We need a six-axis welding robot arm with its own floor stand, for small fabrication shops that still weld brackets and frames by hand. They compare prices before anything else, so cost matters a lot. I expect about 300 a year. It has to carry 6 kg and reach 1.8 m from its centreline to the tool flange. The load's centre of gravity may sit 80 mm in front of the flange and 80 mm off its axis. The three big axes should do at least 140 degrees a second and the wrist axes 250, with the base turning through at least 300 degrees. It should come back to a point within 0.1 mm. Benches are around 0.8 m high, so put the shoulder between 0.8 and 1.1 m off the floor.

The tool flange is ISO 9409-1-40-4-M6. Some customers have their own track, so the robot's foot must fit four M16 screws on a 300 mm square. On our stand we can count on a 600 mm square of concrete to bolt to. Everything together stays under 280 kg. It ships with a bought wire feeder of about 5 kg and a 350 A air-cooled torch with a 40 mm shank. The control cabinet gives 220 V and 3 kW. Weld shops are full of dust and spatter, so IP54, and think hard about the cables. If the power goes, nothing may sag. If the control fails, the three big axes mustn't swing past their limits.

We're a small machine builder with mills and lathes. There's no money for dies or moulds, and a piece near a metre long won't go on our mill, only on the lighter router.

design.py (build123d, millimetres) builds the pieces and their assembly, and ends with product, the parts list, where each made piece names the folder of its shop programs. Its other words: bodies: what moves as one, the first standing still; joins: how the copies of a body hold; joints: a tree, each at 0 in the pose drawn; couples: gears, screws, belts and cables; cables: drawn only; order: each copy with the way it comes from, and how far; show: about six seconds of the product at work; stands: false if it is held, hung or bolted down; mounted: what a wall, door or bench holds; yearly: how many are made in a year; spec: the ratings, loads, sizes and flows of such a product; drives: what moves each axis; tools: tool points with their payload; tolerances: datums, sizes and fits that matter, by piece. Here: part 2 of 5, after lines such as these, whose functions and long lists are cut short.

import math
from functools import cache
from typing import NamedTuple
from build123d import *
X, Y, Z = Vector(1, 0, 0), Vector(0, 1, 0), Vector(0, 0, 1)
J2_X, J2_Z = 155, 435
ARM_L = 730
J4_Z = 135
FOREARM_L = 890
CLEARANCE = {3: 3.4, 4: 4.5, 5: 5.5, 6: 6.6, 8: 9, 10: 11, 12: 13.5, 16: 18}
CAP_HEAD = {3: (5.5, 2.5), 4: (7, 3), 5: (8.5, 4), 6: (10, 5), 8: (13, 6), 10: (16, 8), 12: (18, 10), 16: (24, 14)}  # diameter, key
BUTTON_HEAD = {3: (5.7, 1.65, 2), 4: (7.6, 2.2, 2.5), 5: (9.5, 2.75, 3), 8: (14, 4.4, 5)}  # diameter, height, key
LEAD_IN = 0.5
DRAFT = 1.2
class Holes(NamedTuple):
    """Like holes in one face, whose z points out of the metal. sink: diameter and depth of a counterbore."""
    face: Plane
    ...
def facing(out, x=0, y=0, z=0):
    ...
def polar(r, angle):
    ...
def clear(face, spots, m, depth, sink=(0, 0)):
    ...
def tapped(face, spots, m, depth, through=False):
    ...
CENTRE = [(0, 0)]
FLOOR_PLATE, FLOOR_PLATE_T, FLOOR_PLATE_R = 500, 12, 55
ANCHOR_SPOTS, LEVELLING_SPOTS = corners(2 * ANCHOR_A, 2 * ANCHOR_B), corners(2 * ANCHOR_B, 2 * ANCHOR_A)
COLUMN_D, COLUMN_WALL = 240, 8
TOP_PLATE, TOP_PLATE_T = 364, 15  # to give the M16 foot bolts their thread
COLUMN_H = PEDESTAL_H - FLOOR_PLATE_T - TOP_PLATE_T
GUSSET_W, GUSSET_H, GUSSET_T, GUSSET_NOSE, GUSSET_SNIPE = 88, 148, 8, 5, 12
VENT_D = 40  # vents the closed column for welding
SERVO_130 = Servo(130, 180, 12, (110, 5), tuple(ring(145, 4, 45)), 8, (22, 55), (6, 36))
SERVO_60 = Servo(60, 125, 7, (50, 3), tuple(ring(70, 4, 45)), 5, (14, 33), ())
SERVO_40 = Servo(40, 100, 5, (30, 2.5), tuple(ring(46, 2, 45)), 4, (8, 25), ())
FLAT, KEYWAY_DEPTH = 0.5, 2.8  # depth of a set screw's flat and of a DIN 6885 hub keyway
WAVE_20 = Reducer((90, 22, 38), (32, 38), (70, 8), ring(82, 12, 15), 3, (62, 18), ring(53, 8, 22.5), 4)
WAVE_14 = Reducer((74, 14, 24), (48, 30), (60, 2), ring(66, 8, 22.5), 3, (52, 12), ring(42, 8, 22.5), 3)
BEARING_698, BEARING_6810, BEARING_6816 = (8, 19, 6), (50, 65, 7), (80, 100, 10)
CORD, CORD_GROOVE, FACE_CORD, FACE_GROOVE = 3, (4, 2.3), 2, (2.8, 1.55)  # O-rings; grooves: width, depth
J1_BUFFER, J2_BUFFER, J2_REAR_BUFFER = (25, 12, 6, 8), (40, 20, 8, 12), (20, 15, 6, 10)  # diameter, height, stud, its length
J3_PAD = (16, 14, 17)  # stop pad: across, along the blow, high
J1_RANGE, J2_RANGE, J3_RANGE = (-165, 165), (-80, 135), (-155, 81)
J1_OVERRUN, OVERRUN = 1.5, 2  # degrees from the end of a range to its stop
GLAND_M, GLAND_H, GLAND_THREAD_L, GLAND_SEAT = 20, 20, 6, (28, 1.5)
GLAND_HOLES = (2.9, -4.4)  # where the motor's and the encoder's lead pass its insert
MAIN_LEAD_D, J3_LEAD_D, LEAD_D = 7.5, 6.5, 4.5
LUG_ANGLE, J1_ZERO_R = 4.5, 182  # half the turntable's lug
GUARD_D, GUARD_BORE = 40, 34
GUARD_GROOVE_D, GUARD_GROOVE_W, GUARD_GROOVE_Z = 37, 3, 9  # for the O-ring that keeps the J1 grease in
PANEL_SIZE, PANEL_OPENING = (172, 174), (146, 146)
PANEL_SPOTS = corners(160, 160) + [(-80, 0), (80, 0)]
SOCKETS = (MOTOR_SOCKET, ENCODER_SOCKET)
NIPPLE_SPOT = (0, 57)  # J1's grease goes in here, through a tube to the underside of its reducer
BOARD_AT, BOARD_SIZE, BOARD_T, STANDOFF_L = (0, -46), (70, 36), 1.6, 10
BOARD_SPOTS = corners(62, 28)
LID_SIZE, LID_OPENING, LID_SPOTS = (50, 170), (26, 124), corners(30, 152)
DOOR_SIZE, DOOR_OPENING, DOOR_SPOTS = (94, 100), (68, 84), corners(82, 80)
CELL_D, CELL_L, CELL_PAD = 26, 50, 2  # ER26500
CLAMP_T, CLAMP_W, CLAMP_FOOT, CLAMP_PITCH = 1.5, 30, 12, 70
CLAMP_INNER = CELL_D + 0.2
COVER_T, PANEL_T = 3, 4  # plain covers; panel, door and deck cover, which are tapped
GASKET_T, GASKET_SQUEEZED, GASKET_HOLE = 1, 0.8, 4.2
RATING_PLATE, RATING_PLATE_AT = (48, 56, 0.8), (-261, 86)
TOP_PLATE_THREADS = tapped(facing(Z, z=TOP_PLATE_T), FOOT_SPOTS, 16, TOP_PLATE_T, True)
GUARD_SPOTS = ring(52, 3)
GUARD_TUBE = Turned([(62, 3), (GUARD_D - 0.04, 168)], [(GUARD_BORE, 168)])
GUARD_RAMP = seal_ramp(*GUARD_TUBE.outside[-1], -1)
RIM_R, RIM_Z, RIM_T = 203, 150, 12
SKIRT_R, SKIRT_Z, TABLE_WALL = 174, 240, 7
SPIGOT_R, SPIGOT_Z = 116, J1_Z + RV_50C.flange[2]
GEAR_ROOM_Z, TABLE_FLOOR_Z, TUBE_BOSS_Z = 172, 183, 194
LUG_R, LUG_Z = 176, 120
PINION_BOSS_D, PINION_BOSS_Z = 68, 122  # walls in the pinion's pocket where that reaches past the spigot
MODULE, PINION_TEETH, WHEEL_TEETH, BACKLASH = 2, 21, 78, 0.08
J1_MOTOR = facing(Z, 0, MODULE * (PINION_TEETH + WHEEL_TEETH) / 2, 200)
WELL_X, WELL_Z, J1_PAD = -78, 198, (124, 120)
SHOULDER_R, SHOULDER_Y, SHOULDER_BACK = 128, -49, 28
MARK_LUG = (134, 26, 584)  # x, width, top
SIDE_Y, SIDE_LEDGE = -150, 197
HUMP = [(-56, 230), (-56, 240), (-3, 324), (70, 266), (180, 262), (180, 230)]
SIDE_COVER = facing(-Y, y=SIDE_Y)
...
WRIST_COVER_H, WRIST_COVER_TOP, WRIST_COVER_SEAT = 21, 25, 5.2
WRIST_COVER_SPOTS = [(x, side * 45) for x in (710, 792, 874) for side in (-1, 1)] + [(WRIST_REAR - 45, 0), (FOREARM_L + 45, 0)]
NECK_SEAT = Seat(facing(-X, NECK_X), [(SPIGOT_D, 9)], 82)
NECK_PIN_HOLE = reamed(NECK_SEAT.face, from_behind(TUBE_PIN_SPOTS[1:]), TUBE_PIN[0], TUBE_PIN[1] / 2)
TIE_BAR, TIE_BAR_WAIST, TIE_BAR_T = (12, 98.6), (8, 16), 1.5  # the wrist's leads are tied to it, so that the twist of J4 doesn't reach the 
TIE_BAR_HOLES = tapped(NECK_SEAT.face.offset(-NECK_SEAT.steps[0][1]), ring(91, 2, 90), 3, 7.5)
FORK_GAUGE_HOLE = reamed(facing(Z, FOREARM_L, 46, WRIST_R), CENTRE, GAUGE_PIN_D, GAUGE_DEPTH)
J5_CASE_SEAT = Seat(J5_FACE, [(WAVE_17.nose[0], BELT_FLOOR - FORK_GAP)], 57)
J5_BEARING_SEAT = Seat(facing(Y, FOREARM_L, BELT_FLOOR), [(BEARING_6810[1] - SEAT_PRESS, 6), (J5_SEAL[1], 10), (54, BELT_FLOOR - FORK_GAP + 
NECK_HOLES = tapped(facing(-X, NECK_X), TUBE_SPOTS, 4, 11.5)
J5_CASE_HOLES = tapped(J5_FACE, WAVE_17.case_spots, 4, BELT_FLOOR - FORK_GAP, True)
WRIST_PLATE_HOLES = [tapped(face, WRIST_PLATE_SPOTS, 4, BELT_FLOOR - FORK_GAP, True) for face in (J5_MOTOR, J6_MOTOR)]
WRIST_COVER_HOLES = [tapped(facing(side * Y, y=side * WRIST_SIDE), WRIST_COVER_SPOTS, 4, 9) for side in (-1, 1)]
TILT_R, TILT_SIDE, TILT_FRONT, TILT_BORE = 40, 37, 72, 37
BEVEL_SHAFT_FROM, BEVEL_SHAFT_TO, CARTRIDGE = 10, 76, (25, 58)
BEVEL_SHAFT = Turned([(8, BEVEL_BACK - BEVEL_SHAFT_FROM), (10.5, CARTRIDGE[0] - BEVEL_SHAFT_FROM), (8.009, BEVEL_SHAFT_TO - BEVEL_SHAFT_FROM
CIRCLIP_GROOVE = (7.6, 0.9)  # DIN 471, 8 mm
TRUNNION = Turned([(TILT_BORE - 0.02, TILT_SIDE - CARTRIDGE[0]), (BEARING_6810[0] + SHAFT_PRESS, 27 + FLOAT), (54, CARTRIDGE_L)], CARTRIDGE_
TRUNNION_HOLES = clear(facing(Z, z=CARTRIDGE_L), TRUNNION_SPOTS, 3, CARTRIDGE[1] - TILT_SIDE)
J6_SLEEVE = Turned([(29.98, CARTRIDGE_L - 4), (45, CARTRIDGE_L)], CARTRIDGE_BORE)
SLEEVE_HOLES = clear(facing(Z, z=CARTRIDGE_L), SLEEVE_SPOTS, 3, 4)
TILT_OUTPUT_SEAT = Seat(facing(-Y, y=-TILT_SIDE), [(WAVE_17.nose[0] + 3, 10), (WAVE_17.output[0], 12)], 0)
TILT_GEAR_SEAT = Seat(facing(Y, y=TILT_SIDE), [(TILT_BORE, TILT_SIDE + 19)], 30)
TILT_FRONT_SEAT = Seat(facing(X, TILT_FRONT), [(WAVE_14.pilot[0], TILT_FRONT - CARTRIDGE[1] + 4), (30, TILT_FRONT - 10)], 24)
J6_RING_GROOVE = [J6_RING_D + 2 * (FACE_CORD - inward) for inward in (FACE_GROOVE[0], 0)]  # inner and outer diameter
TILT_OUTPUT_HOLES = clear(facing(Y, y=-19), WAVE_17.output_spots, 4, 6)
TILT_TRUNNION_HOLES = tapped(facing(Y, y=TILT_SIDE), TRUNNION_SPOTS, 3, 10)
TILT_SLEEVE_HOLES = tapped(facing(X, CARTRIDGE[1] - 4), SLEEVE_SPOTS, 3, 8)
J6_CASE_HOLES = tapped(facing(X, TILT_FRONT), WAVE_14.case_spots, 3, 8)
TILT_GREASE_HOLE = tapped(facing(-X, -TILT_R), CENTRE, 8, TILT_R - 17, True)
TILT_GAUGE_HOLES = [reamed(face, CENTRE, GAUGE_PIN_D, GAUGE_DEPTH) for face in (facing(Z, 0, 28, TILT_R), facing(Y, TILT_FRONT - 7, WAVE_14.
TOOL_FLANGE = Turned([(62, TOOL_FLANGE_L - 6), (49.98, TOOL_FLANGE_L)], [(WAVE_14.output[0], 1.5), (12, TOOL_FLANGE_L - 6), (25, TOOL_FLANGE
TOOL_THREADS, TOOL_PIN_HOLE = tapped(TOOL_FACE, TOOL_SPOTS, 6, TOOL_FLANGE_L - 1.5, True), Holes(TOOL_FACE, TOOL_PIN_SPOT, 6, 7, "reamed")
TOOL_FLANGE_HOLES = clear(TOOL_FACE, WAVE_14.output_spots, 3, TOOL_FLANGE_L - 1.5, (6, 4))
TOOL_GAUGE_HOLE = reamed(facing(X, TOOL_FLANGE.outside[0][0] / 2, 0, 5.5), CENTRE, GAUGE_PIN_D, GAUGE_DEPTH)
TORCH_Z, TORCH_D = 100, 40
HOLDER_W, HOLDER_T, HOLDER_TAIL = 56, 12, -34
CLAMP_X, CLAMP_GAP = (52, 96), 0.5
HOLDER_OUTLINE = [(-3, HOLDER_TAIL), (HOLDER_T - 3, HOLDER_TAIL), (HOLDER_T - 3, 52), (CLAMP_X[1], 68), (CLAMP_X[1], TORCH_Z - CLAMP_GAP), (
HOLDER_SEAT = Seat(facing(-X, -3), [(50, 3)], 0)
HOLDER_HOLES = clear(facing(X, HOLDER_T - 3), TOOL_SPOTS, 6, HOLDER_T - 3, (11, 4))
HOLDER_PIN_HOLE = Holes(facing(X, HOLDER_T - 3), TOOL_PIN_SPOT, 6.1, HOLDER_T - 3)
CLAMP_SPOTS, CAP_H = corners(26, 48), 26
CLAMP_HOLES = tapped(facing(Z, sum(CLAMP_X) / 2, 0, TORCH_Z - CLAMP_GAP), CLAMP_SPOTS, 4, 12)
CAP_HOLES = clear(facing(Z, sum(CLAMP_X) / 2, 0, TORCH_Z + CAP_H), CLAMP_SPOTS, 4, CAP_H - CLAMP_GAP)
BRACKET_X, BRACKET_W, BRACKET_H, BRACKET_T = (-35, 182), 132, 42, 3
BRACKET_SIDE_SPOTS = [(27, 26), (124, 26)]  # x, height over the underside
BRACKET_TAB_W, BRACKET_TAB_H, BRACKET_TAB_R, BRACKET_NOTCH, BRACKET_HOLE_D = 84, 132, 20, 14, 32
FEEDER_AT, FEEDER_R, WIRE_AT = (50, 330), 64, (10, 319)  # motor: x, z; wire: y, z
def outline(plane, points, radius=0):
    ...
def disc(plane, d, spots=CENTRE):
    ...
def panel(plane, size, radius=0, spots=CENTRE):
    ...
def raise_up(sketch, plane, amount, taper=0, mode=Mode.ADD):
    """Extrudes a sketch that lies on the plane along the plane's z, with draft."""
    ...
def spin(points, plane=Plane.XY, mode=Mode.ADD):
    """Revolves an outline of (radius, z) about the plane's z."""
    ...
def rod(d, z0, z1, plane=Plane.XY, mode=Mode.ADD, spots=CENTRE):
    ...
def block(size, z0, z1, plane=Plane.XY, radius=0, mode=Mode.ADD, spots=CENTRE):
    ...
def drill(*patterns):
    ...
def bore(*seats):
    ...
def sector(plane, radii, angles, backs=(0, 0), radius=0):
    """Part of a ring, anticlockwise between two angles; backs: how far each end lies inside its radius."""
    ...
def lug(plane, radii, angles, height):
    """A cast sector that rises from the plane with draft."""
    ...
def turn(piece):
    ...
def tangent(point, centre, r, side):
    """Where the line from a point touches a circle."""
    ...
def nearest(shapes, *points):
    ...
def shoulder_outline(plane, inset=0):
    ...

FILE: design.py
def shoulder():
    back = Plane.XZ.offset(-SHOULDER_BACK)
    with BuildPart() as part:
        raise_up(shoulder_outline(back), back, SHOULDER_BACK - SHOULDER_Y)
        fillet([e for e in part.edges() if e.center().Z > 250 and e.bounding_box().size.Y < 1], 6)
        rod(2 * J2_RELIEF_R, 1, 3, J2_FACE, Mode.SUBTRACT)
        ear, strike = facing(-Y, J2_X, EAR_Y[0], J2_Z), ARM_LUG_ANGLES[1] - J2_RANGE[0] + OVERRUN
        raise_up(sector(ear, (ARM_LUG_R[0], ARM_LUG_R[1] + 2), (strike, EAR_END), (J2_REAR_BUFFER[1], 0), 1), ear, EAR_Y[0] - EAR_Y[1])
        rod(POST_D, -26, 0, LIFT_HOLE.face)
        x, width, top = MARK_LUG
        block((width, 30), J2_Z + SHOULDER_R - 8, top, Plane.XY, 4, spots=[(x, -28)])
        block((142, 142), -14, 0, J2_MOTOR, 14)
        rod(26, -14, 0, J2_MOTOR, spots=J2_GREASE_HOLE.spots)
    return part.part


def skirt():
    top = max(z for _, z in HUMP)
    with BuildPart() as part:
        raise_up(disc(Plane.XY.offset(RIM_Z), 2 * SKIRT_R), Plane.XY, top - RIM_Z, DRAFT)
        add(skirt_crown(), mode=Mode.INTERSECT)
        well = Plane.XY.offset(WELL_Z)
        raise_up(outline(well, [(WELL_X, SHOULDER_BACK - 4), (200, SHOULDER_BACK - 4), (200, 200), (WELL_X, 200)], 10), well, top, -DRAFT, Mode.SUBTRACT)
        raise_up(panel(J1_MOTOR.offset(-4), J1_PAD, 8), J1_MOTOR, 4, DRAFT)
        block((300, 60), SIDE_LEDGE, top, spots=[(HUMP[0][0] + 150, SIDE_Y - 30)], mode=Mode.SUBTRACT)
        raise_up(disc(Plane.XY.offset(SKIRT_Z - 5), POST_D + 2, [POST_AT]), Plane.XY, POST_Z - SKIRT_Z + 5, DRAFT)
        rod(50, -38, 0, CONDUIT_PORT)
        fillet(nearest(part.edges(), (-SKIRT_R, 0, SKIRT_Z), (*polar(SKIRT_R, -37), HUMP[4][1])), 3)
        fillet(nearest(part.edges(), (POST_AT[0] - POST_D / 2, POST_AT[1], SKIRT_Z), CONDUIT_PORT.offset(-16).from_local_coords((25, 0))), 4)
        rod(J2_BUFFER[0] + 4, -32, 0, J2_STOP)
        rod(J2_BUFFER[0] + 3, 0, J2_BUFFER[1], J2_STOP, Mode.SUBTRACT)
    return part.part


def skirt_crown():
    side = Plane.XZ.offset(-SHOULDER_Y - 10)
    with BuildPart() as part:
        raise_up(outline(side, HUMP), side, SKIRT_R)
        fillet(nearest(part.edges().filter_by(Axis.Y), (HUMP[2][0], -100, HUMP[2][1]), (HUMP[3][0], -100, HUMP[3][1])), 14)
        block((400, 400), RIM_Z, SKIRT_Z)
    return part.part


@cache
def turntable_skin():
    with BuildPart() as part:
        top = RIM_Z + RIM_T
        spin([(0, SPIGOT_Z), (SPIGOT_R, SPIGOT_Z), (SPIGOT_R + 1, RIM_Z - 5), (SPIGOT_R + 6, RIM_Z), (RIM_R, RIM_Z), (RIM_R - 0.3, top), (SKIRT_R + 4, top), (SKIRT_R - 2, top + 6), (0, top + 6)])
        fillet(nearest(part.edges(), (0, RIM_R, top)), 3)
        under = Plane.XY.offset(RIM_Z)
        lug(under, (LUG_R - 1, RIM_R - 1), (-LUG_ANGLE, LUG_ANGLE), LUG_Z - RIM_Z)
        raise_up(disc(under, PINION_BOSS_D, [(0, J1_MOTOR.origin.Y)]), under, PINION_BOSS_Z - RIM_Z, DRAFT)
        add(skirt())
        add(shoulder())
        fillet(nearest(part.edges(), (J2_X - 25, SHOULDER_Y, HUMP[4][1])), 8)
        fillet(nearest(part.edges(), (0, SHOULDER_BACK, WELL_Z)), 5)
    return part.part


@cache
def turntable_room():
    """The cable space inside skirt and shoulder, with its ports."""
    r, top, plate = SKIRT_R - TABLE_WALL - 2, RIM_Z + RIM_T, J1_MOTOR.origin.Z
    inner = Plane.XZ.offset(TABLE_WALL - SHOULDER_BACK)
    hump = Plane.XZ.offset(-SHOULDER_Y - 12)
    with BuildPart() as part:
        spin([(0, TUBE_BOSS_Z), (70, TUBE_BOSS_Z), (80, TABLE_FLOOR_Z), (92, TABLE_FLOOR_Z), (99, TABLE_FLOOR_Z - 7), (99, top + 4), (103, top), (r - 4, top), (r, top + 4), (r, SKIRT_Z - 9), (0, SKIRT_Z - 9)])
        block((300, 200), plate - 14, SKIRT_Z, radius=16, spots=[(WELL_X - 9 + 150, SHOULDER_BACK - 13 + 100)], mode=Mode.SUBTRACT)
        block((300, 60), SIDE_LEDGE - 9, SKIRT_Z, spots=[(HUMP[0][0] - 9 + 150, SIDE_Y + 8 - 30)], mode=Mode.SUBTRACT)
        raise_up(outline(hump, [(-46, 222), (-46, 238), (-1, 308), (66, 256), (74, 254), (74, 222)], 5), hump, SHOULDER_Y + 12 - SIDE_Y - 8)
        block((48, 80), 222, 254, radius=8, spots=[(82, SHOULDER_Y - 28)])
        add(shoulder_room(inner))
        rod(76, -60, 0, J1_MOTOR, Mode.SUBTRACT)
        rod(122, -19, 0, J1_MOTOR, Mode.SUBTRACT)
        rod(22, -26, 0, J1_MOTOR, Mode.SUBTRACT, J1_MOTOR_HOLES.spots)
        rod(24, -24, 0, J1_GREASE_HOLES.face, Mode.SUBTRACT, J1_GREASE_HOLES.spots)
        block((56, 56), TUBE_BOSS_Z, SKIRT_Z, radius=10, spots=[(0, -8)])
        raise_up(outline(SIDE_COVER.offset(6), SIDE_OPENING, 8), SIDE_COVER, -22)
        raise_up(deck_outline(DECK_COVER.offset(6), DECK_LAND), DECK_COVER, -22)
        rod(CONDUIT_HOLE_D, -64, -CONDUIT_GLAND_HOLE.depth, CONDUIT_PORT)
        rod(CONDUIT_BORE, -CONDUIT_GLAND_HOLE.depth, 6, CONDUIT_PORT)
    return part.part


def shoulder_room(inner):
    with BuildPart() as part:
        raise_up(shoulder_outline(inner, TABLE_WALL + 1), inner, SHOULDER_BACK - SHOULDER_Y - 2 * TABLE_WALL - 3)
        block((500, 500), 0, SKIRT_Z - 30, mode=Mode.SUBTRACT)
        spin([(0, 5), (130, 5), (130, -24), (106, -24), (102, -28), (102, -80), (0, -80)], J2_FACE, Mode.SUBTRACT)
        rod(36, -36, 5, J2_FACE, Mode.SUBTRACT, J2_STOP_SPOTS)
        rod(POST_D, -44, 0, LIFT_HOLE.face, Mode.SUBTRACT)
    return part.part


def deck_outline(plane, inset=0):
    with BuildSketch(plane) as sketch:
        Circle(DECK_COVER_R - inset)
        split(bisect_by=Plane.YZ.offset(DECK_COVER_X - inset), keep=Keep.BOTTOM)
        fillet(sketch.vertices().group_by(Axis.X)[-1], 6)
    return sketch.sketch


@cache
def turntable_wells():
    """The two grease rooms as they are cored."""
    with BuildPart() as part:
        j1, j2 = J1_CASE_SEAT.cored / 2, J2_CASE_SEAT.cored / 2
        hole = J1_GEAR_SEAT.cored / 2
        spin([(0, SPIGOT_Z - 8), (j1, SPIGOT_Z - 8), (j1, GEAR_ROOM_Z - 4), (j1 - 4, GEAR_ROOM_Z), (44, GEAR_ROOM_Z), (42, GEAR_ROOM_Z - 2), (hole, GEAR_ROOM_Z - 2), (hole, TUBE_BOSS_Z + 4), (0, TUBE_BOSS_Z + 4)])
        hole = J2_MOTOR_SEAT.cored / 2
        spin([(0, 8), (j2, 8), (j2, -54), (j2 - 6, -60), (hole, -60), (hole, -94), (0, -94)], J2_FACE)
    return part.part


def make_turntable():
    with BuildPart() as part:
        add(turntable_skin())
        add([turntable_room(), turntable_wells()], mode=Mode.SUBTRACT)
        rod(J2_SEAT_D, 0, 3, J2_FACE, Mode.SUBTRACT)
        rod(92, 0, 3, J1_GEAR_SEAT.face, Mode.SUBTRACT)
        bore(J1_CASE_SEAT, J1_GEAR_SEAT, J1_MOTOR_SEAT, J2_CASE_SEAT, J2_DATUM_BORE, J2_MOTOR_SEAT)
        drill(J1_CASE_HOLES, J1_MOTOR_HOLES, J2_CASE_HOLES, J2_MOTOR_HOLES, J2_STOP_HOLES, RIM_HOLES, SIDE_HOLES, DECK_HOLES, EYE_HOLE, J1_GREASE_HOLES, J2_GREASE_HOLE)
        drill(J2_BUFFER_HOLE, J2_REAR_BUFFER_HOLE, RIM_ZERO_HOLE, SHOULDER_ZERO_HOLE, J2_GLAND_HOLE, CONDUIT_GLAND_HOLE, LIFT_HOLE)
    return part.part


# ---------------------------------------------------------------- lower arm: aluminium
def arm_outline(plane, inset=0):
    front = tangent((ARM_FRONT, 0), (0, ARM_L), J3_HUB_R, 1)
    with BuildSketch(plane) as sketch:
        Circle(J2_HUB_R)
        with Locations((0, ARM_L)):
            Circle(J3_HUB_R)
        Polygon((ARM_REAR, 0), (ARM_FRONT, 0), front, (ARM_REAR, front[1]), align=None)
        fillet(nearest(sketch.vertices(), (ARM_REAR, J2_HUB_R), (ARM_FRONT, 45), (ARM_REAR, ARM_L - J3_HUB_R)), 110)
        if inset:
            offset(amount=-inset)
    return sketch.sketch


@cache
def arm_skin():
    back, side = Plane.XZ.offset(-ARM_BACK), Plane.YZ.offset(-150)
    (z0, y0), (z1, y1) = ARM_CROWN[0], ARM_CROWN[-1]
    with BuildSketch(side) as crown:
        Polygon((ARM_BACK + 5, -130), (y0, -130), *[(y, z) for z, y in ARM_CROWN], (ARM_BACK + 5, z1), align=None)
        fillet(nearest(crown.vertices(), *[(y, z) for z, y in ARM_CROWN[:3]]), 60)
    with BuildPart() as part:
        raise_up(arm_outline(back), back, ARM_BACK - ARM_FACE + 5, ARM_DRAFT)
        raise_up(crown.sketch, side, 300, mode=Mode.INTERSECT)
        tops = [f for f in part.faces() if f.normal_at().Y < -0.8]
        fillet([e for f in tops for e in f.edges() if sum(any(e.is_same(o) for o in g.edges()) for g in tops) == 1], ARM_EDGE_R)
        lug(back, (J2_HUB_R - 10, ARM_LUG_R[1]), ARM_LUG_ANGLES, ARM_BACK - ARM_LUG_Y[1])
        lug(back, ARM_LUG_R, ARM_LUG_ANGLES, ARM_BACK - ARM_LUG_Y[0])
        lug(back.shift_origin((0, ARM_BACK, ARM_L)), J3_LUG_R, J3_LUG_ANGLES, ARM_BACK - J3_LUG_Y)
        for seat in (J2_HUB_SEAT, J3_HUB_SEAT):
            r, depth = seat.cored / 2, seat.steps[1][1] + HUB_RELIEF
            spin([(0, 0), (r + 0.5, 0), (r, -depth), (0, -depth)], seat.face, Mode.SUBTRACT)
    return part.part


@cache
def arm_room():
    """The channel that the conduit runs in: open at both hubs, a closed box between them."""
    floor = Plane.XZ.offset(-ARM_BACK + ARM_SKIN + 1)
    with BuildPart() as part:
        raise_up(arm_outline(floor, ARM_SIDE + 2), floor, 100)
        fillet(part.edges().group_by(Axis.Y)[-1], 5)
        spin([(0, 0), (J2_HUB_R - 10, 0), (J2_HUB_R + 24, -34), (0, -34)], J2_HUB, Mode.SUBTRACT)
        spin([(0, 0), (J3_HUB_R - 8, 0), (J3_HUB_R + 18, -26), (0, -26)], J3_HUB, Mode.SUBTRACT)
        block((180, 16), -30, 0, SADDLE_HOLES.face, mode=Mode.SUBTRACT)
        add(arm_roof(), mode=Mode.SUBTRACT)
    return part.part


def arm_roof():
    side, (z0, _), (z1, _) = Plane.YZ.offset(-150), ARM_CROWN[0], ARM_CROWN[-1]
    with BuildPart() as part:
        raise_up(outline(side, [*[(y + ARM_SKIN, z) for z, y in ARM_CROWN], (-200, z1), (-200, z0)]), side, 300)
        raise_up(outline(Plane.XZ, TUNNEL), Plane.XZ, 200, mode=Mode.INTERSECT)
    return part.part


def dowel_slot(face, d):
    with BuildSketch(face) as sketch:
        SlotCenterToCenter(DOWEL_FLOAT, d + DOWEL_PLAY)
    return sketch.sketch


def make_lower_arm():
    with BuildPart() as part:
        add(arm_skin())
        add(arm_room(), mode=Mode.SUBTRACT)
        bore(J2_HUB_SEAT, J3_HUB_SEAT)
        for face, d in DOWEL_SLOTS:
            raise_up(dowel_slot(face, d), face, -d - 1, mode=Mode.SUBTRACT)
        drill(J2_HUB_HOLES, J3_HUB_HOLES, J2_HUB_GREASE, J3_HUB_GREASE, *ARM_ZERO_HOLES, SADDLE_HOLES, TIE_HOLES)
    return part.part


# ---------------------------------------------------------------- elbow: aluminium
def elbow_section(x, inset=0, radius=12):
    with BuildSketch(Plane.YZ.offset(x)) as sketch:
        Polygon(*ELBOW_SECTION, align=None)
        if inset:
            offset(amount=-inset, kind=Kind.INTERSECTION)
        fillet([v for v in sketch.vertices() if abs(v.X) > 10], radius)
    return sketch.sketch


def elbow_box(rear, inset=0):
    front, bulge = ELBOW_FRONT - inset, BULGE_X - inset
    plan = [(rear, -90), (front - 3, -90), (front, 0), (front - 2, ELBOW_SIDE - inset), (bulge + 4, ELBOW_SIDE - inset), (bulge, BULGE_Y + 9), (rear, BULGE_Y + 9)]
    with BuildPart() as part:
        raise_up(elbow_section(rear, inset, 12 - inset / 2), Plane.YZ, ELBOW_FRONT - rear)
        raise_up(outline(Plane.XY, plan), Plane.XY, ELBOW_TOP + 5, mode=Mode.INTERSECT)
    return part.part


@cache
def elbow_skin():
    near, far, face = Plane.XZ, facing(Y), J3_FACE.origin.Y
    with BuildPart() as part:
        add(elbow_box(ELBOW_REAR))
        spin([(0, -face), (BARREL_R - 2, -face), (BARREL_R, 0), (BARREL_R - 1, -BARREL_BACK), (0, -BARREL_BACK)], near)
        fillet(nearest(part.edges(), (0, face, -BARREL_R), (0, BARREL_BACK, -BARREL_R)), 6)
        web = [(70, -40), (138, 62), (70, 62)]
        raise_up(outline(near, web), near, -face - 6, 2)
        raise_up(outline(near, web), near, -BARREL_BACK + 4, 2)
        pad = facing(-Y, sum(PAD_X) / 2, -30, sum(PAD_Z) / 2)
        raise_up(panel(pad, (PAD_X[1] - PAD_X[0] + 2, PAD_Z[1] - PAD_Z[0] + 2), 6), pad, -30 - PAD_Y, 2)
        spin([(0, ELBOW_FRONT - 16), (COLLAR_R - 16, ELBOW_FRONT - 16), (COLLAR_R, ELBOW_FRONT + 2), (COLLAR_R, COLLAR_X - 4), (COLLAR_R - 4, COLLAR_X), (0, COLLAR_X)], facing(X, z=J4_Z))
        for x in FEEDER_RIBS:
            rib = [(x - FEEDER_RIB_W / 2 - 1, 0), (x - FEEDER_RIB_W / 2 + 0.5, -52), (x + FEEDER_RIB_W / 2 - 0.5, -52), (x + FEEDER_RIB_W / 2 + 1, 0), (x + FEEDER_RIB_W / 2 - 0.5, 52), (x - FEEDER_RIB_W / 2 + 0.5, 52)]
            raise_up(outline(Plane.XY.offset(ELBOW_TOP - 5), rib), Plane.XY, FEEDER_Z - ELBOW_TOP + 5)
        block((84, 84), -5, 0, J3_MOTOR, 8)
        spin([(0, 0), (100, 0), (101, 30), (0, 30)], J3_FACE, Mode.SUBTRACT)
        fillet(nearest(part.edges(), *[(sum(PAD_X) / 2, PAD_Y, z) for z in PAD_Z], *[(x, PAD_Y, J4_Z) for x in PAD_X]), 2.5)
        fillet(nearest(part.edges(), (ELBOW_FRONT + 2, 0, J4_Z + COLLAR_R), (0, BARREL_BACK, ELBOW_SECTION[4][1])), 4)
        rod(2 * TRACK_R, 0, 30, TRACK, Mode.SUBTRACT)
        raise_up(sector(TRACK.offset(-1), (101, TRACK_R + 3), J3_STOP_ANGLES, [J3_PAD[1]] * 2), TRACK, TRACK.origin.Y - PAD_Y + 1)
    return part.part


@cache
def elbow_room():
    """Drive room, belt recess and grease room as they are cored."""
    with BuildPart() as part:
        add(elbow_box(RECESS_X + BULKHEAD_T, ELBOW_WALL))
        raise_up(elbow_section(RECESS_X - 2, 9, 7), Plane.YZ, -40)
        rod(196, -BARREL_BACK - 4, 70, Plane.XZ, Mode.SUBTRACT)
        spin([(0, -16), (TRACK_R - 4, -16), (TRACK_R + TRACK_WALL, -TRACK_WALL), (TRACK_R + TRACK_WALL, 30), (0, 30)], TRACK, Mode.SUBTRACT)
        rod(32, -ELBOW_TIE_HOLE.depth, 0, ELBOW_TIE_HOLE.face, Mode.SUBTRACT)
        rod(J4_CASE_SEAT.cored, -BULKHEAD_T - 2, 4, J4_FACE)
        block(J4_WINDOW, -BULKHEAD_T - 2, 4, J4_MOTOR, 5)
        rod(COLLAR_SEAT.cored, -66, 8, COLLAR_SEAT.face)
        r, hole = J3_CASE_SEAT.cored / 2, J3_MOTOR_SEAT.cored / 2
        spin([(0, 8), (r, 8), (r, -43), (r - 6, -49), (hole, -49), (hole, -80), (0, -80)], J3_FACE)
    return part.part

def elbow_floor(plane):
    """What is milled of the belt recess: the seats of reducer, motor plate and connector."""
    with BuildSketch(plane) as sketch:
        with Locations((0, J4_Z)):
            Circle(WAVE_20.flange[0] / 2 + 2)
        with Locations(J4_MOTOR_AT):
            RectangleRounded(*J4_PLATE_SEAT, 6)
        with Locations(HARNESS_AT):
            RectangleRounded(*HARNESS_SEAT, 5.5)
    return sketch.sketch


def make_elbow_housing():
    with BuildPart() as part:
        add(elbow_skin())
        add(elbow_room(), mode=Mode.SUBTRACT)
        raise_up(elbow_floor(Plane.YZ.offset(RECESS_X)), Plane.YZ, -3, mode=Mode.SUBTRACT)
        block((200, 60), 0, 30, ELBOW_COVER, mode=Mode.SUBTRACT, spots=[(0, -ELBOW_SILL - 30)])
        block(HARNESS_WINDOW, -BULKHEAD_T - 1, 0, HARNESS_FACE, 5.5, Mode.SUBTRACT)
        bore(J3_CASE_SEAT, J3_DATUM_BORE, J3_MOTOR_SEAT, J4_CASE_SEAT, COLLAR_SEAT, FITTING_SEAT)
        drill(J3_CASE_HOLES, J3_MOTOR_HOLES, J3_PAD_HOLES, J3_GREASE_HOLE, J4_CASE_HOLES, J4_PLATE_HOLES, HARNESS_HOLES, ELBOW_COVER_HOLES, FEEDER_HOLES, FITTING_HOLES, ELBOW_TIE_HOLE)
        drill(BARREL_ZERO_HOLE, COLLAR_GAUGE_HOLE, J3_GLAND_HOLE)
    return part.part


def cover_section(height, inset, radius):
    """The rear cover's outline, which draws in most at the sides; z = 0 is its joint face."""
    pull = height / ELBOW_COVER_H
    rows = [(-ELBOW_SIDE + 11 * pull, ELBOW_TOP - 1.5 - 3 * pull), (-ELBOW_SIDE + 11 * pull, 112), (-46 + 10 * pull, 57 + 2 * pull), (BULGE_Y - 11 * pull, 60 + 2 * pull), (BULGE_Y - 11 * pull, BULGE_Z - 1.5 - 3 * pull), (ELBOW_SIDE - 4 * pull, ELBOW_TOP - 1.5 - 3 * pull)]
    with BuildSketch(Plane.XY.offset(height)) as sketch:
        Polygon(*[(y, -z) for y, z in rows[::-1]], align=None)
        if inset:
            offset(amount=-inset, kind=Kind.INTERSECTION)
        fillet(sketch.vertices(), radius)
    return sketch.sketch


@cache
def elbow_cover_skin():
    with BuildPart() as part:
        loft([cover_section(0, 0, 12), cover_section(ELBOW_COVER_H, 0, 12)], ruled=True)
        fillet(part.edges().group_by(Axis.Z)[-1], 6)
    return part.part


@cache
def elbow_cover_room():
    with BuildPart() as part:
        loft([cover_section(-4, 5.5, 8), cover_section(ELBOW_COVER_H - 4.5, 4.5, 8)], ruled=True)
        fillet(part.edges().group_by(Axis.Z)[-1], 3)
        rod(20, -6, ELBOW_COVER_H, mode=Mode.SUBTRACT, spots=ELBOW_COVER_SPOTS)
    return part.part


ELBOW_COVER_SCREW_HOLES = clear(facing(Z, z=ELBOW_COVER_H), ELBOW_COVER_SPOTS, 4, ELBOW_COVER_H, (12, ELBOW_COVER_H - 6))


def make_elbow_cover():
    with BuildPart() as part:
        add(elbow_cover_skin())
        add(elbow_cover_room(), mode=Mode.SUBTRACT)
        drill(ELBOW_COVER_SCREW_HOLES)
    return part.part


# ---------------------------------------------------------------- forearm: aluminium
def forearm_tube_outline(stock=0):
    r, flange, spigot, inner = TUBE_D / 2, TUBE_FLANGE_D / 2 + stock, SPIGOT_D / 2 - 0.01, TUBE_BORE / 2
    end = [(inner, -SPIGOT_H), (spigot - LEAD_IN, -SPIGOT_H), (spigot, -SPIGOT_H + LEAD_IN), (spigot, 0), (flange - LEAD_IN, 0), (flange, LEAD_IN), (flange, TUBE_FLANGE_T), (r, TUBE_FLANGE_T)]
    if stock:
        end = [(inner, -SPIGOT_H - stock), (flange, -SPIGOT_H - stock), (flange, TUBE_FLANGE_T + stock), (r, TUBE_FLANGE_T + stock + 1)]
    return end + [(x, TUBE_L - z) for x, z in end[::-1]]


def add_ribs(frame, stations):
    """Four ribs along the frame's z; stations: (z, radius of the crest)."""
    def section(z, crest):
        with BuildSketch(Plane.XY.offset(z)) as sketch:
            with BuildLine():
                neck = crest - RIB_TIP / 2
                Polyline((neck, RIB_TIP / 2), (41, RIB_ROOT / 2), (41, -RIB_ROOT / 2), (neck, -RIB_TIP / 2))
                ThreePointArc((neck, -RIB_TIP / 2), (crest - 0.5, 0), (neck, RIB_TIP / 2))
            make_face()
        return sketch.sketch

    rib = loft([section(*station) for station in stations], ruled=True, mode=Mode.PRIVATE)
    add([rib.moved(frame.location * Rot(0, 0, angle)) for angle in range(0, 360, 90)])


def forearm_tube_skin(stock=0):
    start = TUBE_FLANGE_T + RIB_GAP
    with BuildPart() as part:
        spin(forearm_tube_outline(stock))
        add_ribs(Plane.XY, [(start, TUBE_D / 2 - 1), (start + 7, RIB_R), (TUBE_L - start - 7, RIB_R), (TUBE_L - start, TUBE_D / 2 - 1)])
        rod(TUBE_BORE, 0, TUBE_L, mode=Mode.SUBTRACT)
    return part.part


def make_forearm_tube():
    with BuildPart() as part:
        add(forearm_tube_skin())
        drill(*TUBE_HOLES, *TUBE_PIN_HOLES)
    return part.part


def stadium(plane, r):
    """The wrist's side outline, drawn in a plane whose x runs along the forearm."""
    with BuildSketch(plane) as sketch:
        with Locations(((WRIST_REAR + FOREARM_L) / 2, 0)):
            SlotCenterToCenter(FOREARM_L - WRIST_REAR, 2 * r)
    return sketch.sketch


@cache
def wrist_housing_skin():
    side, flange = Plane.XZ.offset(-WRIST_SIDE), TUBE_FLANGE_D / 2
    with BuildPart() as part:
        raise_up(stadium(side, WRIST_R), side, 2 * WRIST_SIDE)
        spin([(0, NECK_X), (flange, NECK_X), (flange, NECK_X + 18), (TUBE_D / 2 + 2, NECK_X + 23), (TUBE_D / 2, NECK_X + 28), (WRIST_R - 3, WRIST_REAR + 10), (0, WRIST_REAR + 10)], facing(X))
        add_ribs(facing(X), [(NECK_X + 12, RIB_R + 1), (WRIST_REAR + 8, WRIST_R - 0.5)])
        for way in (1, -1):
            gap = panel(Plane.XY, (200, 2 * FORK_GAP), 15, [(FORK_ROOT + 100, 0)])
            raise_up(gap, Plane.XY, way * (WRIST_R + 1), -DRAFT, Mode.SUBTRACT)
        rod(68, -J5_BEARING_SEAT.steps[-1][1], 0, J5_BEARING_SEAT.face)
    return part.part


@cache
def wrist_housing_room():
    """Neck, motor room and the two belt pockets as they are cored."""
    x0, x1, height = MOTOR_WINDOW
    with BuildPart() as part:
        inner = Plane.XZ.offset(-FORK_GAP)
        raise_up(stadium(inner, WRIST_R - 7), inner, 2 * FORK_GAP)
        split(bisect_by=Plane.YZ.offset(x1), keep=Keep.BOTTOM)
        fillet(part.edges().filter_by(lambda e: e.bounding_box().size.Y < 1), 4)
        spin([(0, NECK_X - 8), (NECK_SEAT.cored / 2, NECK_X - 8), (NECK_SEAT.cored / 2, NECK_X + 30), (39, WRIST_REAR - 10), (0, WRIST_REAR - 10)], facing(X))
        block((x1 - x0 - 2, height), -WRIST_SIDE, WRIST_SIDE, Plane.XZ, 5, spots=[((x0 + x1) / 2, 0)])
        for side, seat in ((-1, J5_CASE_SEAT), (1, J5_BEARING_SEAT)):
            floor = facing(side * Y, y=side * (BELT_FLOOR + 2))
            raise_up(stadium(floor, WRIST_R - WRIST_RIM - 2), floor, 16)
            rod(seat.cored, -16, 4, seat.face)
    return part.part


def make_wrist_housing():
    with BuildPart() as part:
        add(wrist_housing_skin())
        add(wrist_housing_room(), mode=Mode.SUBTRACT)
        for side in (-1, 1):
            floor = facing(side * Y, y=side * BELT_FLOOR)
            raise_up(stadium(floor, WRIST_R - WRIST_RIM), floor, 12, mode=Mode.SUBTRACT)
        bore(NECK_SEAT, J5_CASE_SEAT, J5_BEARING_SEAT)
        drill(NECK_HOLES, NECK_PIN_HOLE, TIE_BAR_HOLES, FORK_GAUGE_HOLE, J5_CASE_HOLES, *WRIST_PLATE_HOLES, *WRIST_COVER_HOLES)
    return part.part


def crowned(r, low, top, height, bulge, shoulder_z):
    """A stadium whose edge rises upright, then sweeps in to a flat crown."""
    def half(plane):
        with BuildSketch(plane) as sketch:
            with BuildLine():
                Polyline((top, height), (0, height), (0, low), (r, low), (r - 0.2, shoulder_z))
                RadiusArc((r - 0.2, shoulder_z), (top, height), -bulge)
            make_face()
        return sketch.sketch

    with BuildPart() as part:
        for x, way in ((WRIST_REAR, 1), (FOREARM_L, -1)):
            section = half(Plane((x, 0, 0), x_dir=way * Y, z_dir=way * X))
            revolve(section, Axis((x, 0, 0), Z), 180)
            extrude(section, FOREARM_L - WRIST_REAR, dir=way * X)
    return part.part


@cache
def wrist_cover_skin():
    return crowned(WRIST_R, 0, WRIST_COVER_TOP, WRIST_COVER_H, 42, 5)


@cache
def wrist_cover_room():
    return crowned(WRIST_R - WRIST_RIM, -4, WRIST_COVER_TOP - 3, WRIST_COVER_H - 3.8, 80, 1.5)


WRIST_COVER_SCREW_HOLES = clear(facing(Z, z=WRIST_COVER_H), WRIST_COVER_SPOTS, 4, WRIST_COVER_H, (9, WRIST_COVER_H - WRIST_COVER_SEAT))


def make_wrist_cover():
    with BuildPart() as part:
        add(wrist_cover_skin())
        add(wrist_cover_room(), mode=Mode.SUBTRACT)
        drill(WRIST_COVER_SCREW_HOLES)
    return part.part


@cache
def tilt_body_skin():
    with BuildPart() as part:
        rod(2 * TILT_R, -TILT_SIDE, TILT_SIDE, Plane.XZ)
        fillet(part.edges().filter_by(GeomType.CIRCLE), 2.5)
        spin([(0, 0), (34, 0), (35.5, 50), (WAVE_14.flange[0] / 2, 58), (WAVE_14.flange[0] / 2, TILT_FRONT), (0, TILT_FRONT)], facing(X))
    return part.part


@cache
def tilt_body_room():
    with BuildPart() as part:
        rod(TILT_GEAR_SEAT.cored, -TILT_SIDE - 16, 8, TILT_GEAR_SEAT.face)
        rod(TILT_FRONT_SEAT.cored, -TILT_FRONT, 8, TILT_FRONT_SEAT.face)
    return part.part


def make_tilt_body():
    (inner, outer), depth = J6_RING_GROOVE, FACE_GROOVE[1]
    with BuildPart() as part:
        add(tilt_body_skin())
        add(tilt_body_room(), mode=Mode.SUBTRACT)
        bore(TILT_OUTPUT_SEAT, TILT_GEAR_SEAT, TILT_FRONT_SEAT)
        spin([(inner / 2, 1), (outer / 2, 1), (outer / 2, -depth), (inner / 2, -depth)], TILT_FRONT_SEAT.face, Mode.SUBTRACT)
        drill(TILT_OUTPUT_HOLES, TILT_TRUNNION_HOLES, TILT_SLEEVE_HOLES, J6_CASE_HOLES, TILT_GREASE_HOLE, *TILT_GAUGE_HOLES)
    return part.part


# ---------------------------------------------------------------- plate and sheet
def plate(shape, thickness, *hole_sets):
    """A flat piece from its outline; each hole set is (diameter, spots)."""
    with BuildPart() as part:
        raise_up(shape, Plane.XY, thickness)
        for d, spots in hole_sets:
            rod(d, 0, thickness, mode=Mode.SUBTRACT, spots=spots)
    return part.part


def make_floor_plate():
    return plate(panel(Plane.XY, (FLOOR_PLATE, FLOOR_PLATE), FLOOR_PLATE_R), FLOOR_PLATE_T, (CLEARANCE[16], ANCHOR_SPOTS + LEVELLING_SPOTS), (VENT_D, CENTRE))


def make_top_plate():
    with BuildPart() as part:
        add(plate(panel(Plane.XY, (TOP_PLATE, TOP_PLATE), 4), TOP_PLATE_T))
        drill(TOP_PLATE_THREADS)
    return part.part


def make_column():
    with BuildPart() as part:
        with BuildSketch():
            Circle(COLUMN_D / 2)
            Circle(COLUMN_D / 2 - COLUMN_WALL, mode=Mode.SUBTRACT)
        extrude(amount=COLUMN_H)
    return part.part


def make_gusset():
    shape = [(GUSSET_SNIPE, 0), (GUSSET_W, 0), (GUSSET_W, GUSSET_NOSE), (GUSSET_NOSE, GUSSET_H), (0, GUSSET_H), (0, GUSSET_SNIPE)]
    return plate(outline(Plane.XY, shape), GUSSET_T)


def around(centres, spots):
    return [(x + u, y + v) for x, y in centres for u, v in spots]


SOCKET_THREADS = tapped(facing(Z, z=PANEL_T), [spot for socket in SOCKETS for spot in around([socket.at], socket.screws)], 4, PANEL_T, True)
NIPPLE_THREAD = tapped(facing(Z, z=PANEL_T), [NIPPLE_SPOT], 8, PANEL_T, True)
DECK_GLAND_THREAD = tapped(facing(Z, z=PANEL_T), [DECK_GLAND_SPOT], GLAND_M, PANEL_T, True)
STANDOFF_HOLES = Holes(facing(Z, z=PANEL_T), around([BOARD_AT], BOARD_SPOTS), 4.2, PANEL_T)
CLAMP_THREADS = tapped(facing(Z, z=PANEL_T), [(0, -CLAMP_PITCH / 2), (0, CLAMP_PITCH / 2)], 3, PANEL_T, True)
J4_PLATE_THREADS = tapped(facing(Z, z=J4_PLATE_T), SERVO_60.spots, SERVO_60.m, J4_PLATE_T, True)
WRIST_PLATE_THREADS = tapped(facing(Z, z=WRIST_PLATE_T), SERVO_40.spots, SERVO_40.m, WRIST_PLATE_T, True)


def make_connector_panel():
    with BuildPart() as part:
        add(plate(panel(Plane.XY, PANEL_SIZE, 5), PANEL_T, (CLEARANCE[4], PANEL_SPOTS)))
        for socket in SOCKETS:
            block(socket.cut, 0, PANEL_T, radius=3, mode=Mode.SUBTRACT, spots=[socket.at])
        drill(SOCKET_THREADS, NIPPLE_THREAD, STANDOFF_HOLES)
    return part.part


def make_box_lid():
    return plate(panel(Plane.XY, LID_SIZE, 4), COVER_T, (CLEARANCE[4], LID_SPOTS))


def make_battery_door():
    with BuildPart() as part:
        add(plate(panel(Plane.XY, DOOR_SIZE, 6), PANEL_T, (CLEARANCE[4], DOOR_SPOTS)))
        drill(CLAMP_THREADS)
    return part.part


def make_rating_plate():
    return plate(panel(Plane.XY, RATING_PLATE[:2], 2), RATING_PLATE[2])


def make_side_cover():
    return plate(outline(Plane.XY, SIDE_OUTLINE, 6), COVER_T, (CLEARANCE[4], SIDE_SPOTS))


def make_deck_cover():
    with BuildPart() as part:
        add(plate(deck_outline(Plane.XY), PANEL_T, (CLEARANCE[4], DECK_SPOTS)))
        drill(DECK_GLAND_THREAD)
    return part.part


def make_harness_plate():
    with BuildPart() as part:
        add(plate(panel(Plane.XY, HARNESS_PLATE, 5), HARNESS_PLATE_T, (CLEARANCE[3], HARNESS_HOLES.spots)))
        for at, size in WRIST_PLUGS:
            block([side + 0.3 for side in size], 0, HARNESS_PLATE_T, mode=Mode.SUBTRACT, spots=[at])
    return part.part


def make_tie_bar():
    (width, length), (waist, high) = TIE_BAR, TIE_BAR_WAIST
    with BuildPart() as part:
        with BuildSketch():
            SlotOverall(length, width, rotation=90)
            with Locations((-waist, 0), (waist, 0)):
                RectangleRounded(waist, high, 1.5, mode=Mode.SUBTRACT)
        extrude(amount=TIE_BAR_T)
        rod(CLEARANCE[3], 0, TIE_BAR_T, mode=Mode.SUBTRACT, spots=TIE_BAR_HOLES.spots)
    return part.part


def make_pinion_washer():
    return plate(disc(Plane.XY, 30), COVER_T, (CLEARANCE[6], CENTRE))


def motor_plate(size, thickness, spots, servo, threads):
    """The slots let the motor slide to tension its belt."""
    with BuildPart() as part:
        with BuildSketch():
            RectangleRounded(*size, 5)
            Circle(servo.pilot[0] / 2 + 0.15, mode=Mode.SUBTRACT)
            with Locations(*spots):
                SlotCenterToCenter(SLOT_TRAVEL, CLEARANCE[servo.m], mode=Mode.SUBTRACT)
        extrude(amount=thickness)
        drill(threads)
    return part.part


def make_j4_motor_plate():
    return motor_plate(J4_PLATE_SIZE, J4_PLATE_T, J4_PLATE_SPOTS, SERVO_60, J4_PLATE_THREADS)


def make_wrist_motor_plate():
    return motor_plate(WRIST_PLATE_SIZE, WRIST_PLATE_T, WRIST_PLATE_SPOTS, SERVO_40, WRIST_PLATE_THREADS)


def gasket(shape, opening, spots):
    with BuildPart() as part:
        raise_up(shape, Plane.XY, GASKET_T)
        raise_up(opening, Plane.XY, GASKET_T, mode=Mode.SUBTRACT)
        rod(GASKET_HOLE, 0, GASKET_T, mode=Mode.SUBTRACT, spots=spots)
    return part.part


def make_panel_gasket():
    return gasket(panel(Plane.XY, PANEL_SIZE, 5), panel(Plane.XY, PANEL_OPENING, 8), PANEL_SPOTS)


def make_lid_gasket():
    return gasket(panel(Plane.XY, LID_SIZE, 4), panel(Plane.XY, LID_OPENING, 8), LID_SPOTS)


def make_door_gasket():
    return gasket(panel(Plane.XY, DOOR_SIZE, 6), panel(Plane.XY, DOOR_OPENING, 8), DOOR_SPOTS)


def make_side_gasket():
    return gasket(outline(Plane.XY, SIDE_OUTLINE, 6), outline(Plane.XY, SIDE_OPENING, 8), SIDE_SPOTS)


def make_deck_gasket():
    return gasket(deck_outline(Plane.XY), deck_outline(Plane.XY, DECK_LAND), DECK_SPOTS)


def make_wrist_gasket():
    return gasket(stadium(Plane.XY, WRIST_R), stadium(Plane.XY, WRIST_R - WRIST_RIM), WRIST_COVER_SPOTS)


def make_elbow_gasket():
    return gasket(cover_section(0, 0, 12), cover_section(0, 10, 6), ELBOW_COVER_SPOTS)


def make_battery_clamp():
    t, inner, height = CLAMP_T, CLAMP_INNER, CELL_D + CELL_PAD
    tip = inner + t + CLAMP_FOOT
    half = [(tip, 0), (tip, t), (inner + t, t), (inner + t, height + t)]
    inside = [(inner, height), (inner, 0)]
    with BuildPart() as part:
        with BuildSketch(Plane.YZ) as section:
            Polygon(*half, *[(-y, z) for y, z in half[::-1]], *[(-y, z) for y, z in inside[::-1]], *inside, align=None)
            for radius, bends in ((t, [(inner + t, t), (inner, height)]), (2 * t, [(inner, 0), (inner + t, height + t)])):
                fillet(nearest(section.vertices(), *[(side * y, z) for y, z in bends for side in (1, -1)]), radius)
        extrude(amount=CLAMP_W / 2, both=True)
        rod(CLEARANCE[CLAMP_THREADS.d], 0, t, mode=Mode.SUBTRACT, spots=CLAMP_THREADS.spots)
    return part.part


def make_feeder_bracket():
    t, half, (rear, front) = BRACKET_T, BRACKET_W / 2, BRACKET_X
    y, z = WIRE_AT[0], WIRE_AT[1] - FEEDER_Z
    with BuildPart() as part:
        with BuildSketch(Plane.YZ.offset(rear)) as channel:
            Polygon((-half, BRACKET_H), (-half, 0), (half, 0), (half, BRACKET_H), (half - t, BRACKET_H), (half - t, t), (t - half, t), (t - half, BRACKET_H), align=None)
            fillet(nearest(channel.vertices(), (-half, 0), (half, 0)), 2 * t)
            fillet(nearest(channel.vertices(), (t - half, t), (half - t, t)), t)
        extrude(amount=front - BRACKET_NOTCH - rear)
        with BuildSketch(Plane.XZ.offset(-y)) as tab:
            root = front - BRACKET_NOTCH
            Polygon((root, 0), (front, 0), (front, BRACKET_TAB_H), (front - t, BRACKET_TAB_H), (front - t, t), (root, t), align=None)
            fillet(nearest(tab.vertices(), (front, 0)), 2 * t)
            fillet(nearest(tab.vertices(), (front - t, t)), t)
        extrude(amount=BRACKET_TAB_W / 2, both=True)
        fillet(part.edges().filter_by(Axis.X).group_by(Axis.Z)[-1], BRACKET_TAB_R)
        rod(BRACKET_HOLE_D, -t, 0, facing(X, front, y, z), Mode.SUBTRACT)
        rod(CLEARANCE[8], 0, t, mode=Mode.SUBTRACT, spots=FEEDER_SPOTS)
        rod(CLEARANCE[8], -half, half, Plane.XZ, Mode.SUBTRACT, BRACKET_SIDE_SPOTS)
    return part.part


def make_battery_board():
    return plate(panel(Plane.XY, BOARD_SIZE), BOARD_T, (3.2, BOARD_SPOTS))


# ---------------------------------------------------------------- turned pieces, gears and pulleys
def turned(piece, *patterns):
    with BuildPart() as part:
        turn(piece)
        drill(*patterns)
    return part.part


def involute_gap(teeth, module, backlash):
    """One flank of the gap that lies on +x, from root to beyond the tip: (radius, angle from the gap's middle)."""
    pitch = module * teeth / 2
    base, root, tip = pitch * math.cos(math.radians(20)), pitch - 1.25 * module, pitch + module + 0.4
    unwound = lambda r: math.tan(a := math.acos(min(base / r, 1))) - a
    start = max(base, root)
    radii = [start + (tip - start) * k / 4 for k in range(5)]
    flank = [(r, math.degrees((math.pi * module / 2 + backlash) / (2 * pitch) + unwound(r) - unwound(pitch))) for r in radii]
    return root, flank


def cut_teeth(teeth, face_width):
    root, flank = involute_gap(teeth, MODULE, BACKLASH)
    upper, lower = [polar(r, a) for r, a in flank], [polar(r, -a) for r, a in flank]
    foot = [polar(root, flank[0][1]), polar(root, -flank[0][1])] if root < flank[0][0] - 1e-6 else []
    with BuildSketch() as gaps:
        with BuildSketch(mode=Mode.PRIVATE) as gap:
            with BuildLine():
                Spline(*upper)
                Spline(*lower)
                Line(upper[-1], lower[-1])
                Polyline(upper[0], *foot, lower[0])
            make_face()
        with PolarLocations(0, teeth, 180 / teeth):
            add(gap.sketch)
    raise_up(gaps.sketch, Plane.XY, face_width, mode=Mode.SUBTRACT)


def cut_grooves(teeth, z0, z1):
    """HTD 5M tooth spaces."""
    with BuildSketch(Plane.XY.offset(z0)) as grooves:
        with PolarLocations(pulley_d(teeth) / 2 - GROOVE_DEPTH + GROOVE_W / 2 + 1, teeth):
            SlotCenterToCenter(2, GROOVE_W)
    raise_up(grooves.sketch, Plane.XY, z1 - z0, mode=Mode.SUBTRACT)


def cut_keyway(servo, z0, z1):
    """DIN 6885 hub keyway, on +x."""
    reach = servo.shaft[0] / 2 + KEYWAY_DEPTH
    block((reach, servo.key[0]), z0, z1, mode=Mode.SUBTRACT, spots=[(reach / 2, 0)])


def cut_flat(d, z0, z1):
    block((2, d), z0, z1, mode=Mode.SUBTRACT, spots=[(d / 2 - FLAT + 1, 0)])


def make_j1_pinion():
    with BuildPart() as part:
        turn(J1_PINION)
        cut_teeth(PINION_TEETH, PINION_FACE)
        cut_keyway(SERVO_130, 0, J1_PINION.outside[-1][1])
    return part.part


def make_j1_centre_gear():
    with BuildPart() as part:
        turn(J1_WHEEL)
        cut_teeth(WHEEL_TEETH, WHEEL_FACE)
        drill(WHEEL_HOLES, WHEEL_WINDOWS)
    return part.part


GUARD_TUBE_HOLES = clear(facing(-Z), GUARD_SPOTS, 4, GUARD_TUBE.outside[0][1])


def make_guard_tube():
    floor, z0, z1 = GUARD_GROOVE_D / 2, GUARD_GROOVE_Z, GUARD_GROOVE_Z + GUARD_GROOVE_W
    with BuildPart() as part:
        turn(GUARD_TUBE)
        spin([(floor, z0), (GUARD_D, z0), (GUARD_D, z1), (floor, z1)], mode=Mode.SUBTRACT)
        spin([*GUARD_RAMP, (GUARD_D, GUARD_TUBE.outside[-1][1])], mode=Mode.SUBTRACT)
        drill(GUARD_TUBE_HOLES)
    return part.part


def make_j4_pulley():
    with BuildPart() as part:
        turn(J4_PULLEY)
        cut_grooves(J4_PULLEY_TEETH, 0, J4_PULLEY.outside[-1][1])
        drill(J4_PULLEY_HOLES)
    return part.part


def make_wrist_pulley():
    with BuildPart() as part:
        turn(WRIST_PULLEY)
        cut_grooves(WRIST_TEETH, *(z for _, z in WRIST_PULLEY.outside))
        drill(PULLEY_SET_HOLE)
    return part.part


def make_j4_shaft():
    return turned(J4_SHAFT, J4_SHAFT_HOLES, J4_END_HOLES)


def make_j4_hub():
    return turned(J4_HUB, J4_HUB_HOLES, J4_HUB_THREADS, HUB_PIN_HOLE, HUB_GAUGE_HOLE)


def make_cable_sleeve():
    return turned(CABLE_SLEEVE)


def make_trunnion():
    return turned(TRUNNION, TRUNNION_HOLES)


def make_j6_sleeve():
    return turned(J6_SLEEVE, SLEEVE_HOLES)

def make_tool_flange():
    return turned(TOOL_FLANGE, TOOL_THREADS, TOOL_PIN_HOLE, TOOL_FLANGE_HOLES, TOOL_GAUGE_HOLE)


GROOVE_Z = CARTRIDGE[1] - BEVEL_SHAFT_FROM
SHAFT_FLATS = [(0, 11.5), (GROOVE_Z + 2, BEVEL_SHAFT_TO - BEVEL_SHAFT_FROM)]


def make_bevel_shaft():
    d, width = CIRCLIP_GROOVE
    with BuildPart() as part:
        turn(BEVEL_SHAFT)
        spin([(d / 2, GROOVE_Z), (5, GROOVE_Z), (5, GROOVE_Z + width), (d / 2, GROOVE_Z + width)], mode=Mode.SUBTRACT)
        for z0, z1 in SHAFT_FLATS:
            cut_flat(BEARING_698[0], z0, z1)
    return part.part


# ---------------------------------------------------------------- torch holder: milled aluminium
TORCH_AXIS = facing(X, z=TORCH_Z)
HOLDER_ROUNDS = [(HOLDER_OUTLINE[2], 10), (HOLDER_OUTLINE[7], 16), (HOLDER_OUTLINE[6], 8)]


def holder_section(plane):
    with BuildSketch(plane) as sketch:
        Polygon(*HOLDER_OUTLINE, align=None)
        for corner, radius in HOLDER_ROUNDS:
            fillet(nearest(sketch.vertices(), corner), radius)
    return sketch.sketch


def make_torch_holder():
    side = Plane.XZ.offset(-HOLDER_W / 2)
    with BuildPart() as part:
        raise_up(holder_section(side), side, HOLDER_W)
        rod(TORCH_D, CLAMP_X[0] - 10, CLAMP_X[1], TORCH_AXIS, Mode.SUBTRACT)
        bore(HOLDER_SEAT)
        drill(HOLDER_HOLES, HOLDER_PIN_HOLE, CLAMP_HOLES)
    return part.part


def make_torch_cap():
    with BuildPart() as part:
        block((CLAMP_X[1] - CLAMP_X[0], HOLDER_W), CLAMP_GAP - CAP_H, 0, CAP_HOLES.face)
        rod(TORCH_D, *CLAMP_X, TORCH_AXIS, Mode.SUBTRACT)
        drill(CAP_HOLES)
    return part.part


# ---------------------------------------------------------------- bought: fasteners, bearings, seals
def hexagon(plane, across):
    with BuildSketch(plane) as sketch:
        RegularPolygon(across / 2, 6, major_radius=False)
    return sketch.sketch


@cache
def make_screw(standard, m, length):
    r, tip = m / 2, min(0.12 * m, 0.6)
    shank = [(r, 0), (r, tip - length), (r - tip, -length), (0, -length)]
    with BuildPart() as part:
        if standard == "ISO4762":
            (d, key), top = CAP_HEAD[m], m
            spin([(0, top), (d / 2 - 0.1 * m, top), (d / 2, 0.9 * m), (d / 2, 0), *shank])
        elif standard == "ISO7380":
            d, top, key = BUTTON_HEAD[m]
            spin([(0, top), (0.65 * key, top), (0.45 * d, 0.4 * top), (d / 2, 0.15 * top), (d / 2, 0), *shank])
        else:
            top, key = 0, m / 2
            spin([(0, 0), *shank])
        raise_up(hexagon(Plane.XY.offset(top), key), Plane.XY, -0.55 * (top or min(m, length)), mode=Mode.SUBTRACT)
    return part.part


@cache
def make_ring(bore_d, d, height):
    with BuildPart() as part:
        spin([(bore_d / 2, 0), (d / 2, 0), (d / 2, height), (bore_d / 2, height)])
    return part.part


@cache
def make_nut():
    with BuildPart() as part:
        raise_up(hexagon(Plane.XY, 24), Plane.XY, 14.8)
        spin([(8, 0), (12, 0), (14, 1.2), (14, 13.6), (12, 14.8), (8, 14.8)], mode=Mode.INTERSECT)
    return part.part


@cache
def make_pin(d, z0, z1):
    with BuildPart() as part:
        rod(d, z0, z1)
        chamfer(part.edges().filter_by(GeomType.CIRCLE), 0.6)
    return part.part


@cache
def make_dowel(d, length):
    """ISO 2338."""
    with BuildPart() as part:
        rod(d, 0, length)
        chamfer(part.edges().filter_by(GeomType.CIRCLE), d / 10)
    return part.part


def make_inner_ring(bearing):
    """A ball bearing is drawn as its two rings, without balls, cage and seals."""
    d, outside, width = bearing
    return make_ring(d, d + 0.32 * (outside - d), width)


def make_outer_ring(bearing):
    d, outside, width = bearing
    return make_ring(d + 0.32 * (outside - d) + 0.5, outside, width)


@cache
def make_lip_seal(d, outside, width):
    r, rim = d / 2, outside / 2
    wall = (rim - r) / 4
    with BuildPart() as part:
        spin([(rim, 0), (rim, width), (rim - wall, width), (rim - wall, wall), (r + 1.5 * wall, wall), (r + 1.5 * wall, 0.9 * width), (r + 0.6 * wall, 0.9 * width), (r - 0.15, 0.65 * width), (r + 0.6 * wall, 0)])
    return part.part


@cache
def make_o_ring(d, cord):
    with BuildPart() as part:
        Torus((d + cord) / 2, cord / 2)
    return part.part


@cache
def make_gland(lead_d):
    """Body, cap nut and an insert with a hole for each lead, which the nut squeezes onto them; drawn as one piece."""
    with BuildPart() as part:
        spin([(0, -GLAND_THREAD_L), (GLAND_M / 2 - 0.8, -GLAND_THREAD_L), (GLAND_M / 2, 0.8 - GLAND_THREAD_L), (GLAND_M / 2, GLAND_H - 4), (11.5, GLAND_H - 4), (9, GLAND_H), (0, GLAND_H)])
        for z0, z1 in ((0, 5), (7, GLAND_H - 4)):
            raise_up(hexagon(Plane.XY.offset(z0), 24), Plane.XY, z1 - z0)
        rod(14.5, -GLAND_THREAD_L, 7, mode=Mode.SUBTRACT)
        for d, x in zip((lead_d, LEAD_D), GLAND_HOLES):
            rod(d, 7, GLAND_H, mode=Mode.SUBTRACT, spots=[(x, 0)])
    return part.part


def make_conduit_gland():
    """The clip in its socket, which locks into the conduit's corrugations, and its seal are not drawn."""
    r, stud, floor = CONDUIT_GLAND_HOLE.d / 2, CONDUIT_GLAND_HOLE.depth, CONDUIT_GLAND_H - CONDUIT_GRIP
    with BuildPart() as part:
        raise_up(hexagon(Plane.XY, 38), Plane.XY, floor)
        spin([(0, -stud), (r - 0.8, -stud), (r, 0.8 - stud), (r, 0), (18.5, 0), (18.5, CONDUIT_GLAND_H - 1.5), (17, CONDUIT_GLAND_H), (0, CONDUIT_GLAND_H)])
        rod(CONDUIT_BORE, -stud, floor, mode=Mode.SUBTRACT)
        rod(CONDUIT_D, floor, CONDUIT_GLAND_H, mode=Mode.SUBTRACT)
    return part.part


@cache
def make_buffer(d, height, m, stud):
    """Polyurethane, bonded to a steel plate with a stud."""
    with BuildPart() as part:
        spin([(0, -stud), (m / 2 - 0.6, -stud), (m / 2, 0.6 - stud), (m / 2, 0), (d / 2, 0), (d / 2, height - 1.5), (d / 2 - 1.5, height), (0, height)])
    return part.part


@cache
def make_stop_pad():
    with BuildPart() as part:
        block(J3_PAD[:2], 0, J3_PAD[2], radius=2)
        rod(CLEARANCE[J3_PAD_HOLES.d], 0, J3_PAD[2], mode=Mode.SUBTRACT)
    return part.part


GREASE_TUBE_D, GREASE_STUD, NIPPLE_TAIL, GREASE_ELBOW_OUT = 6, 6, 16, (9, 0, 7)
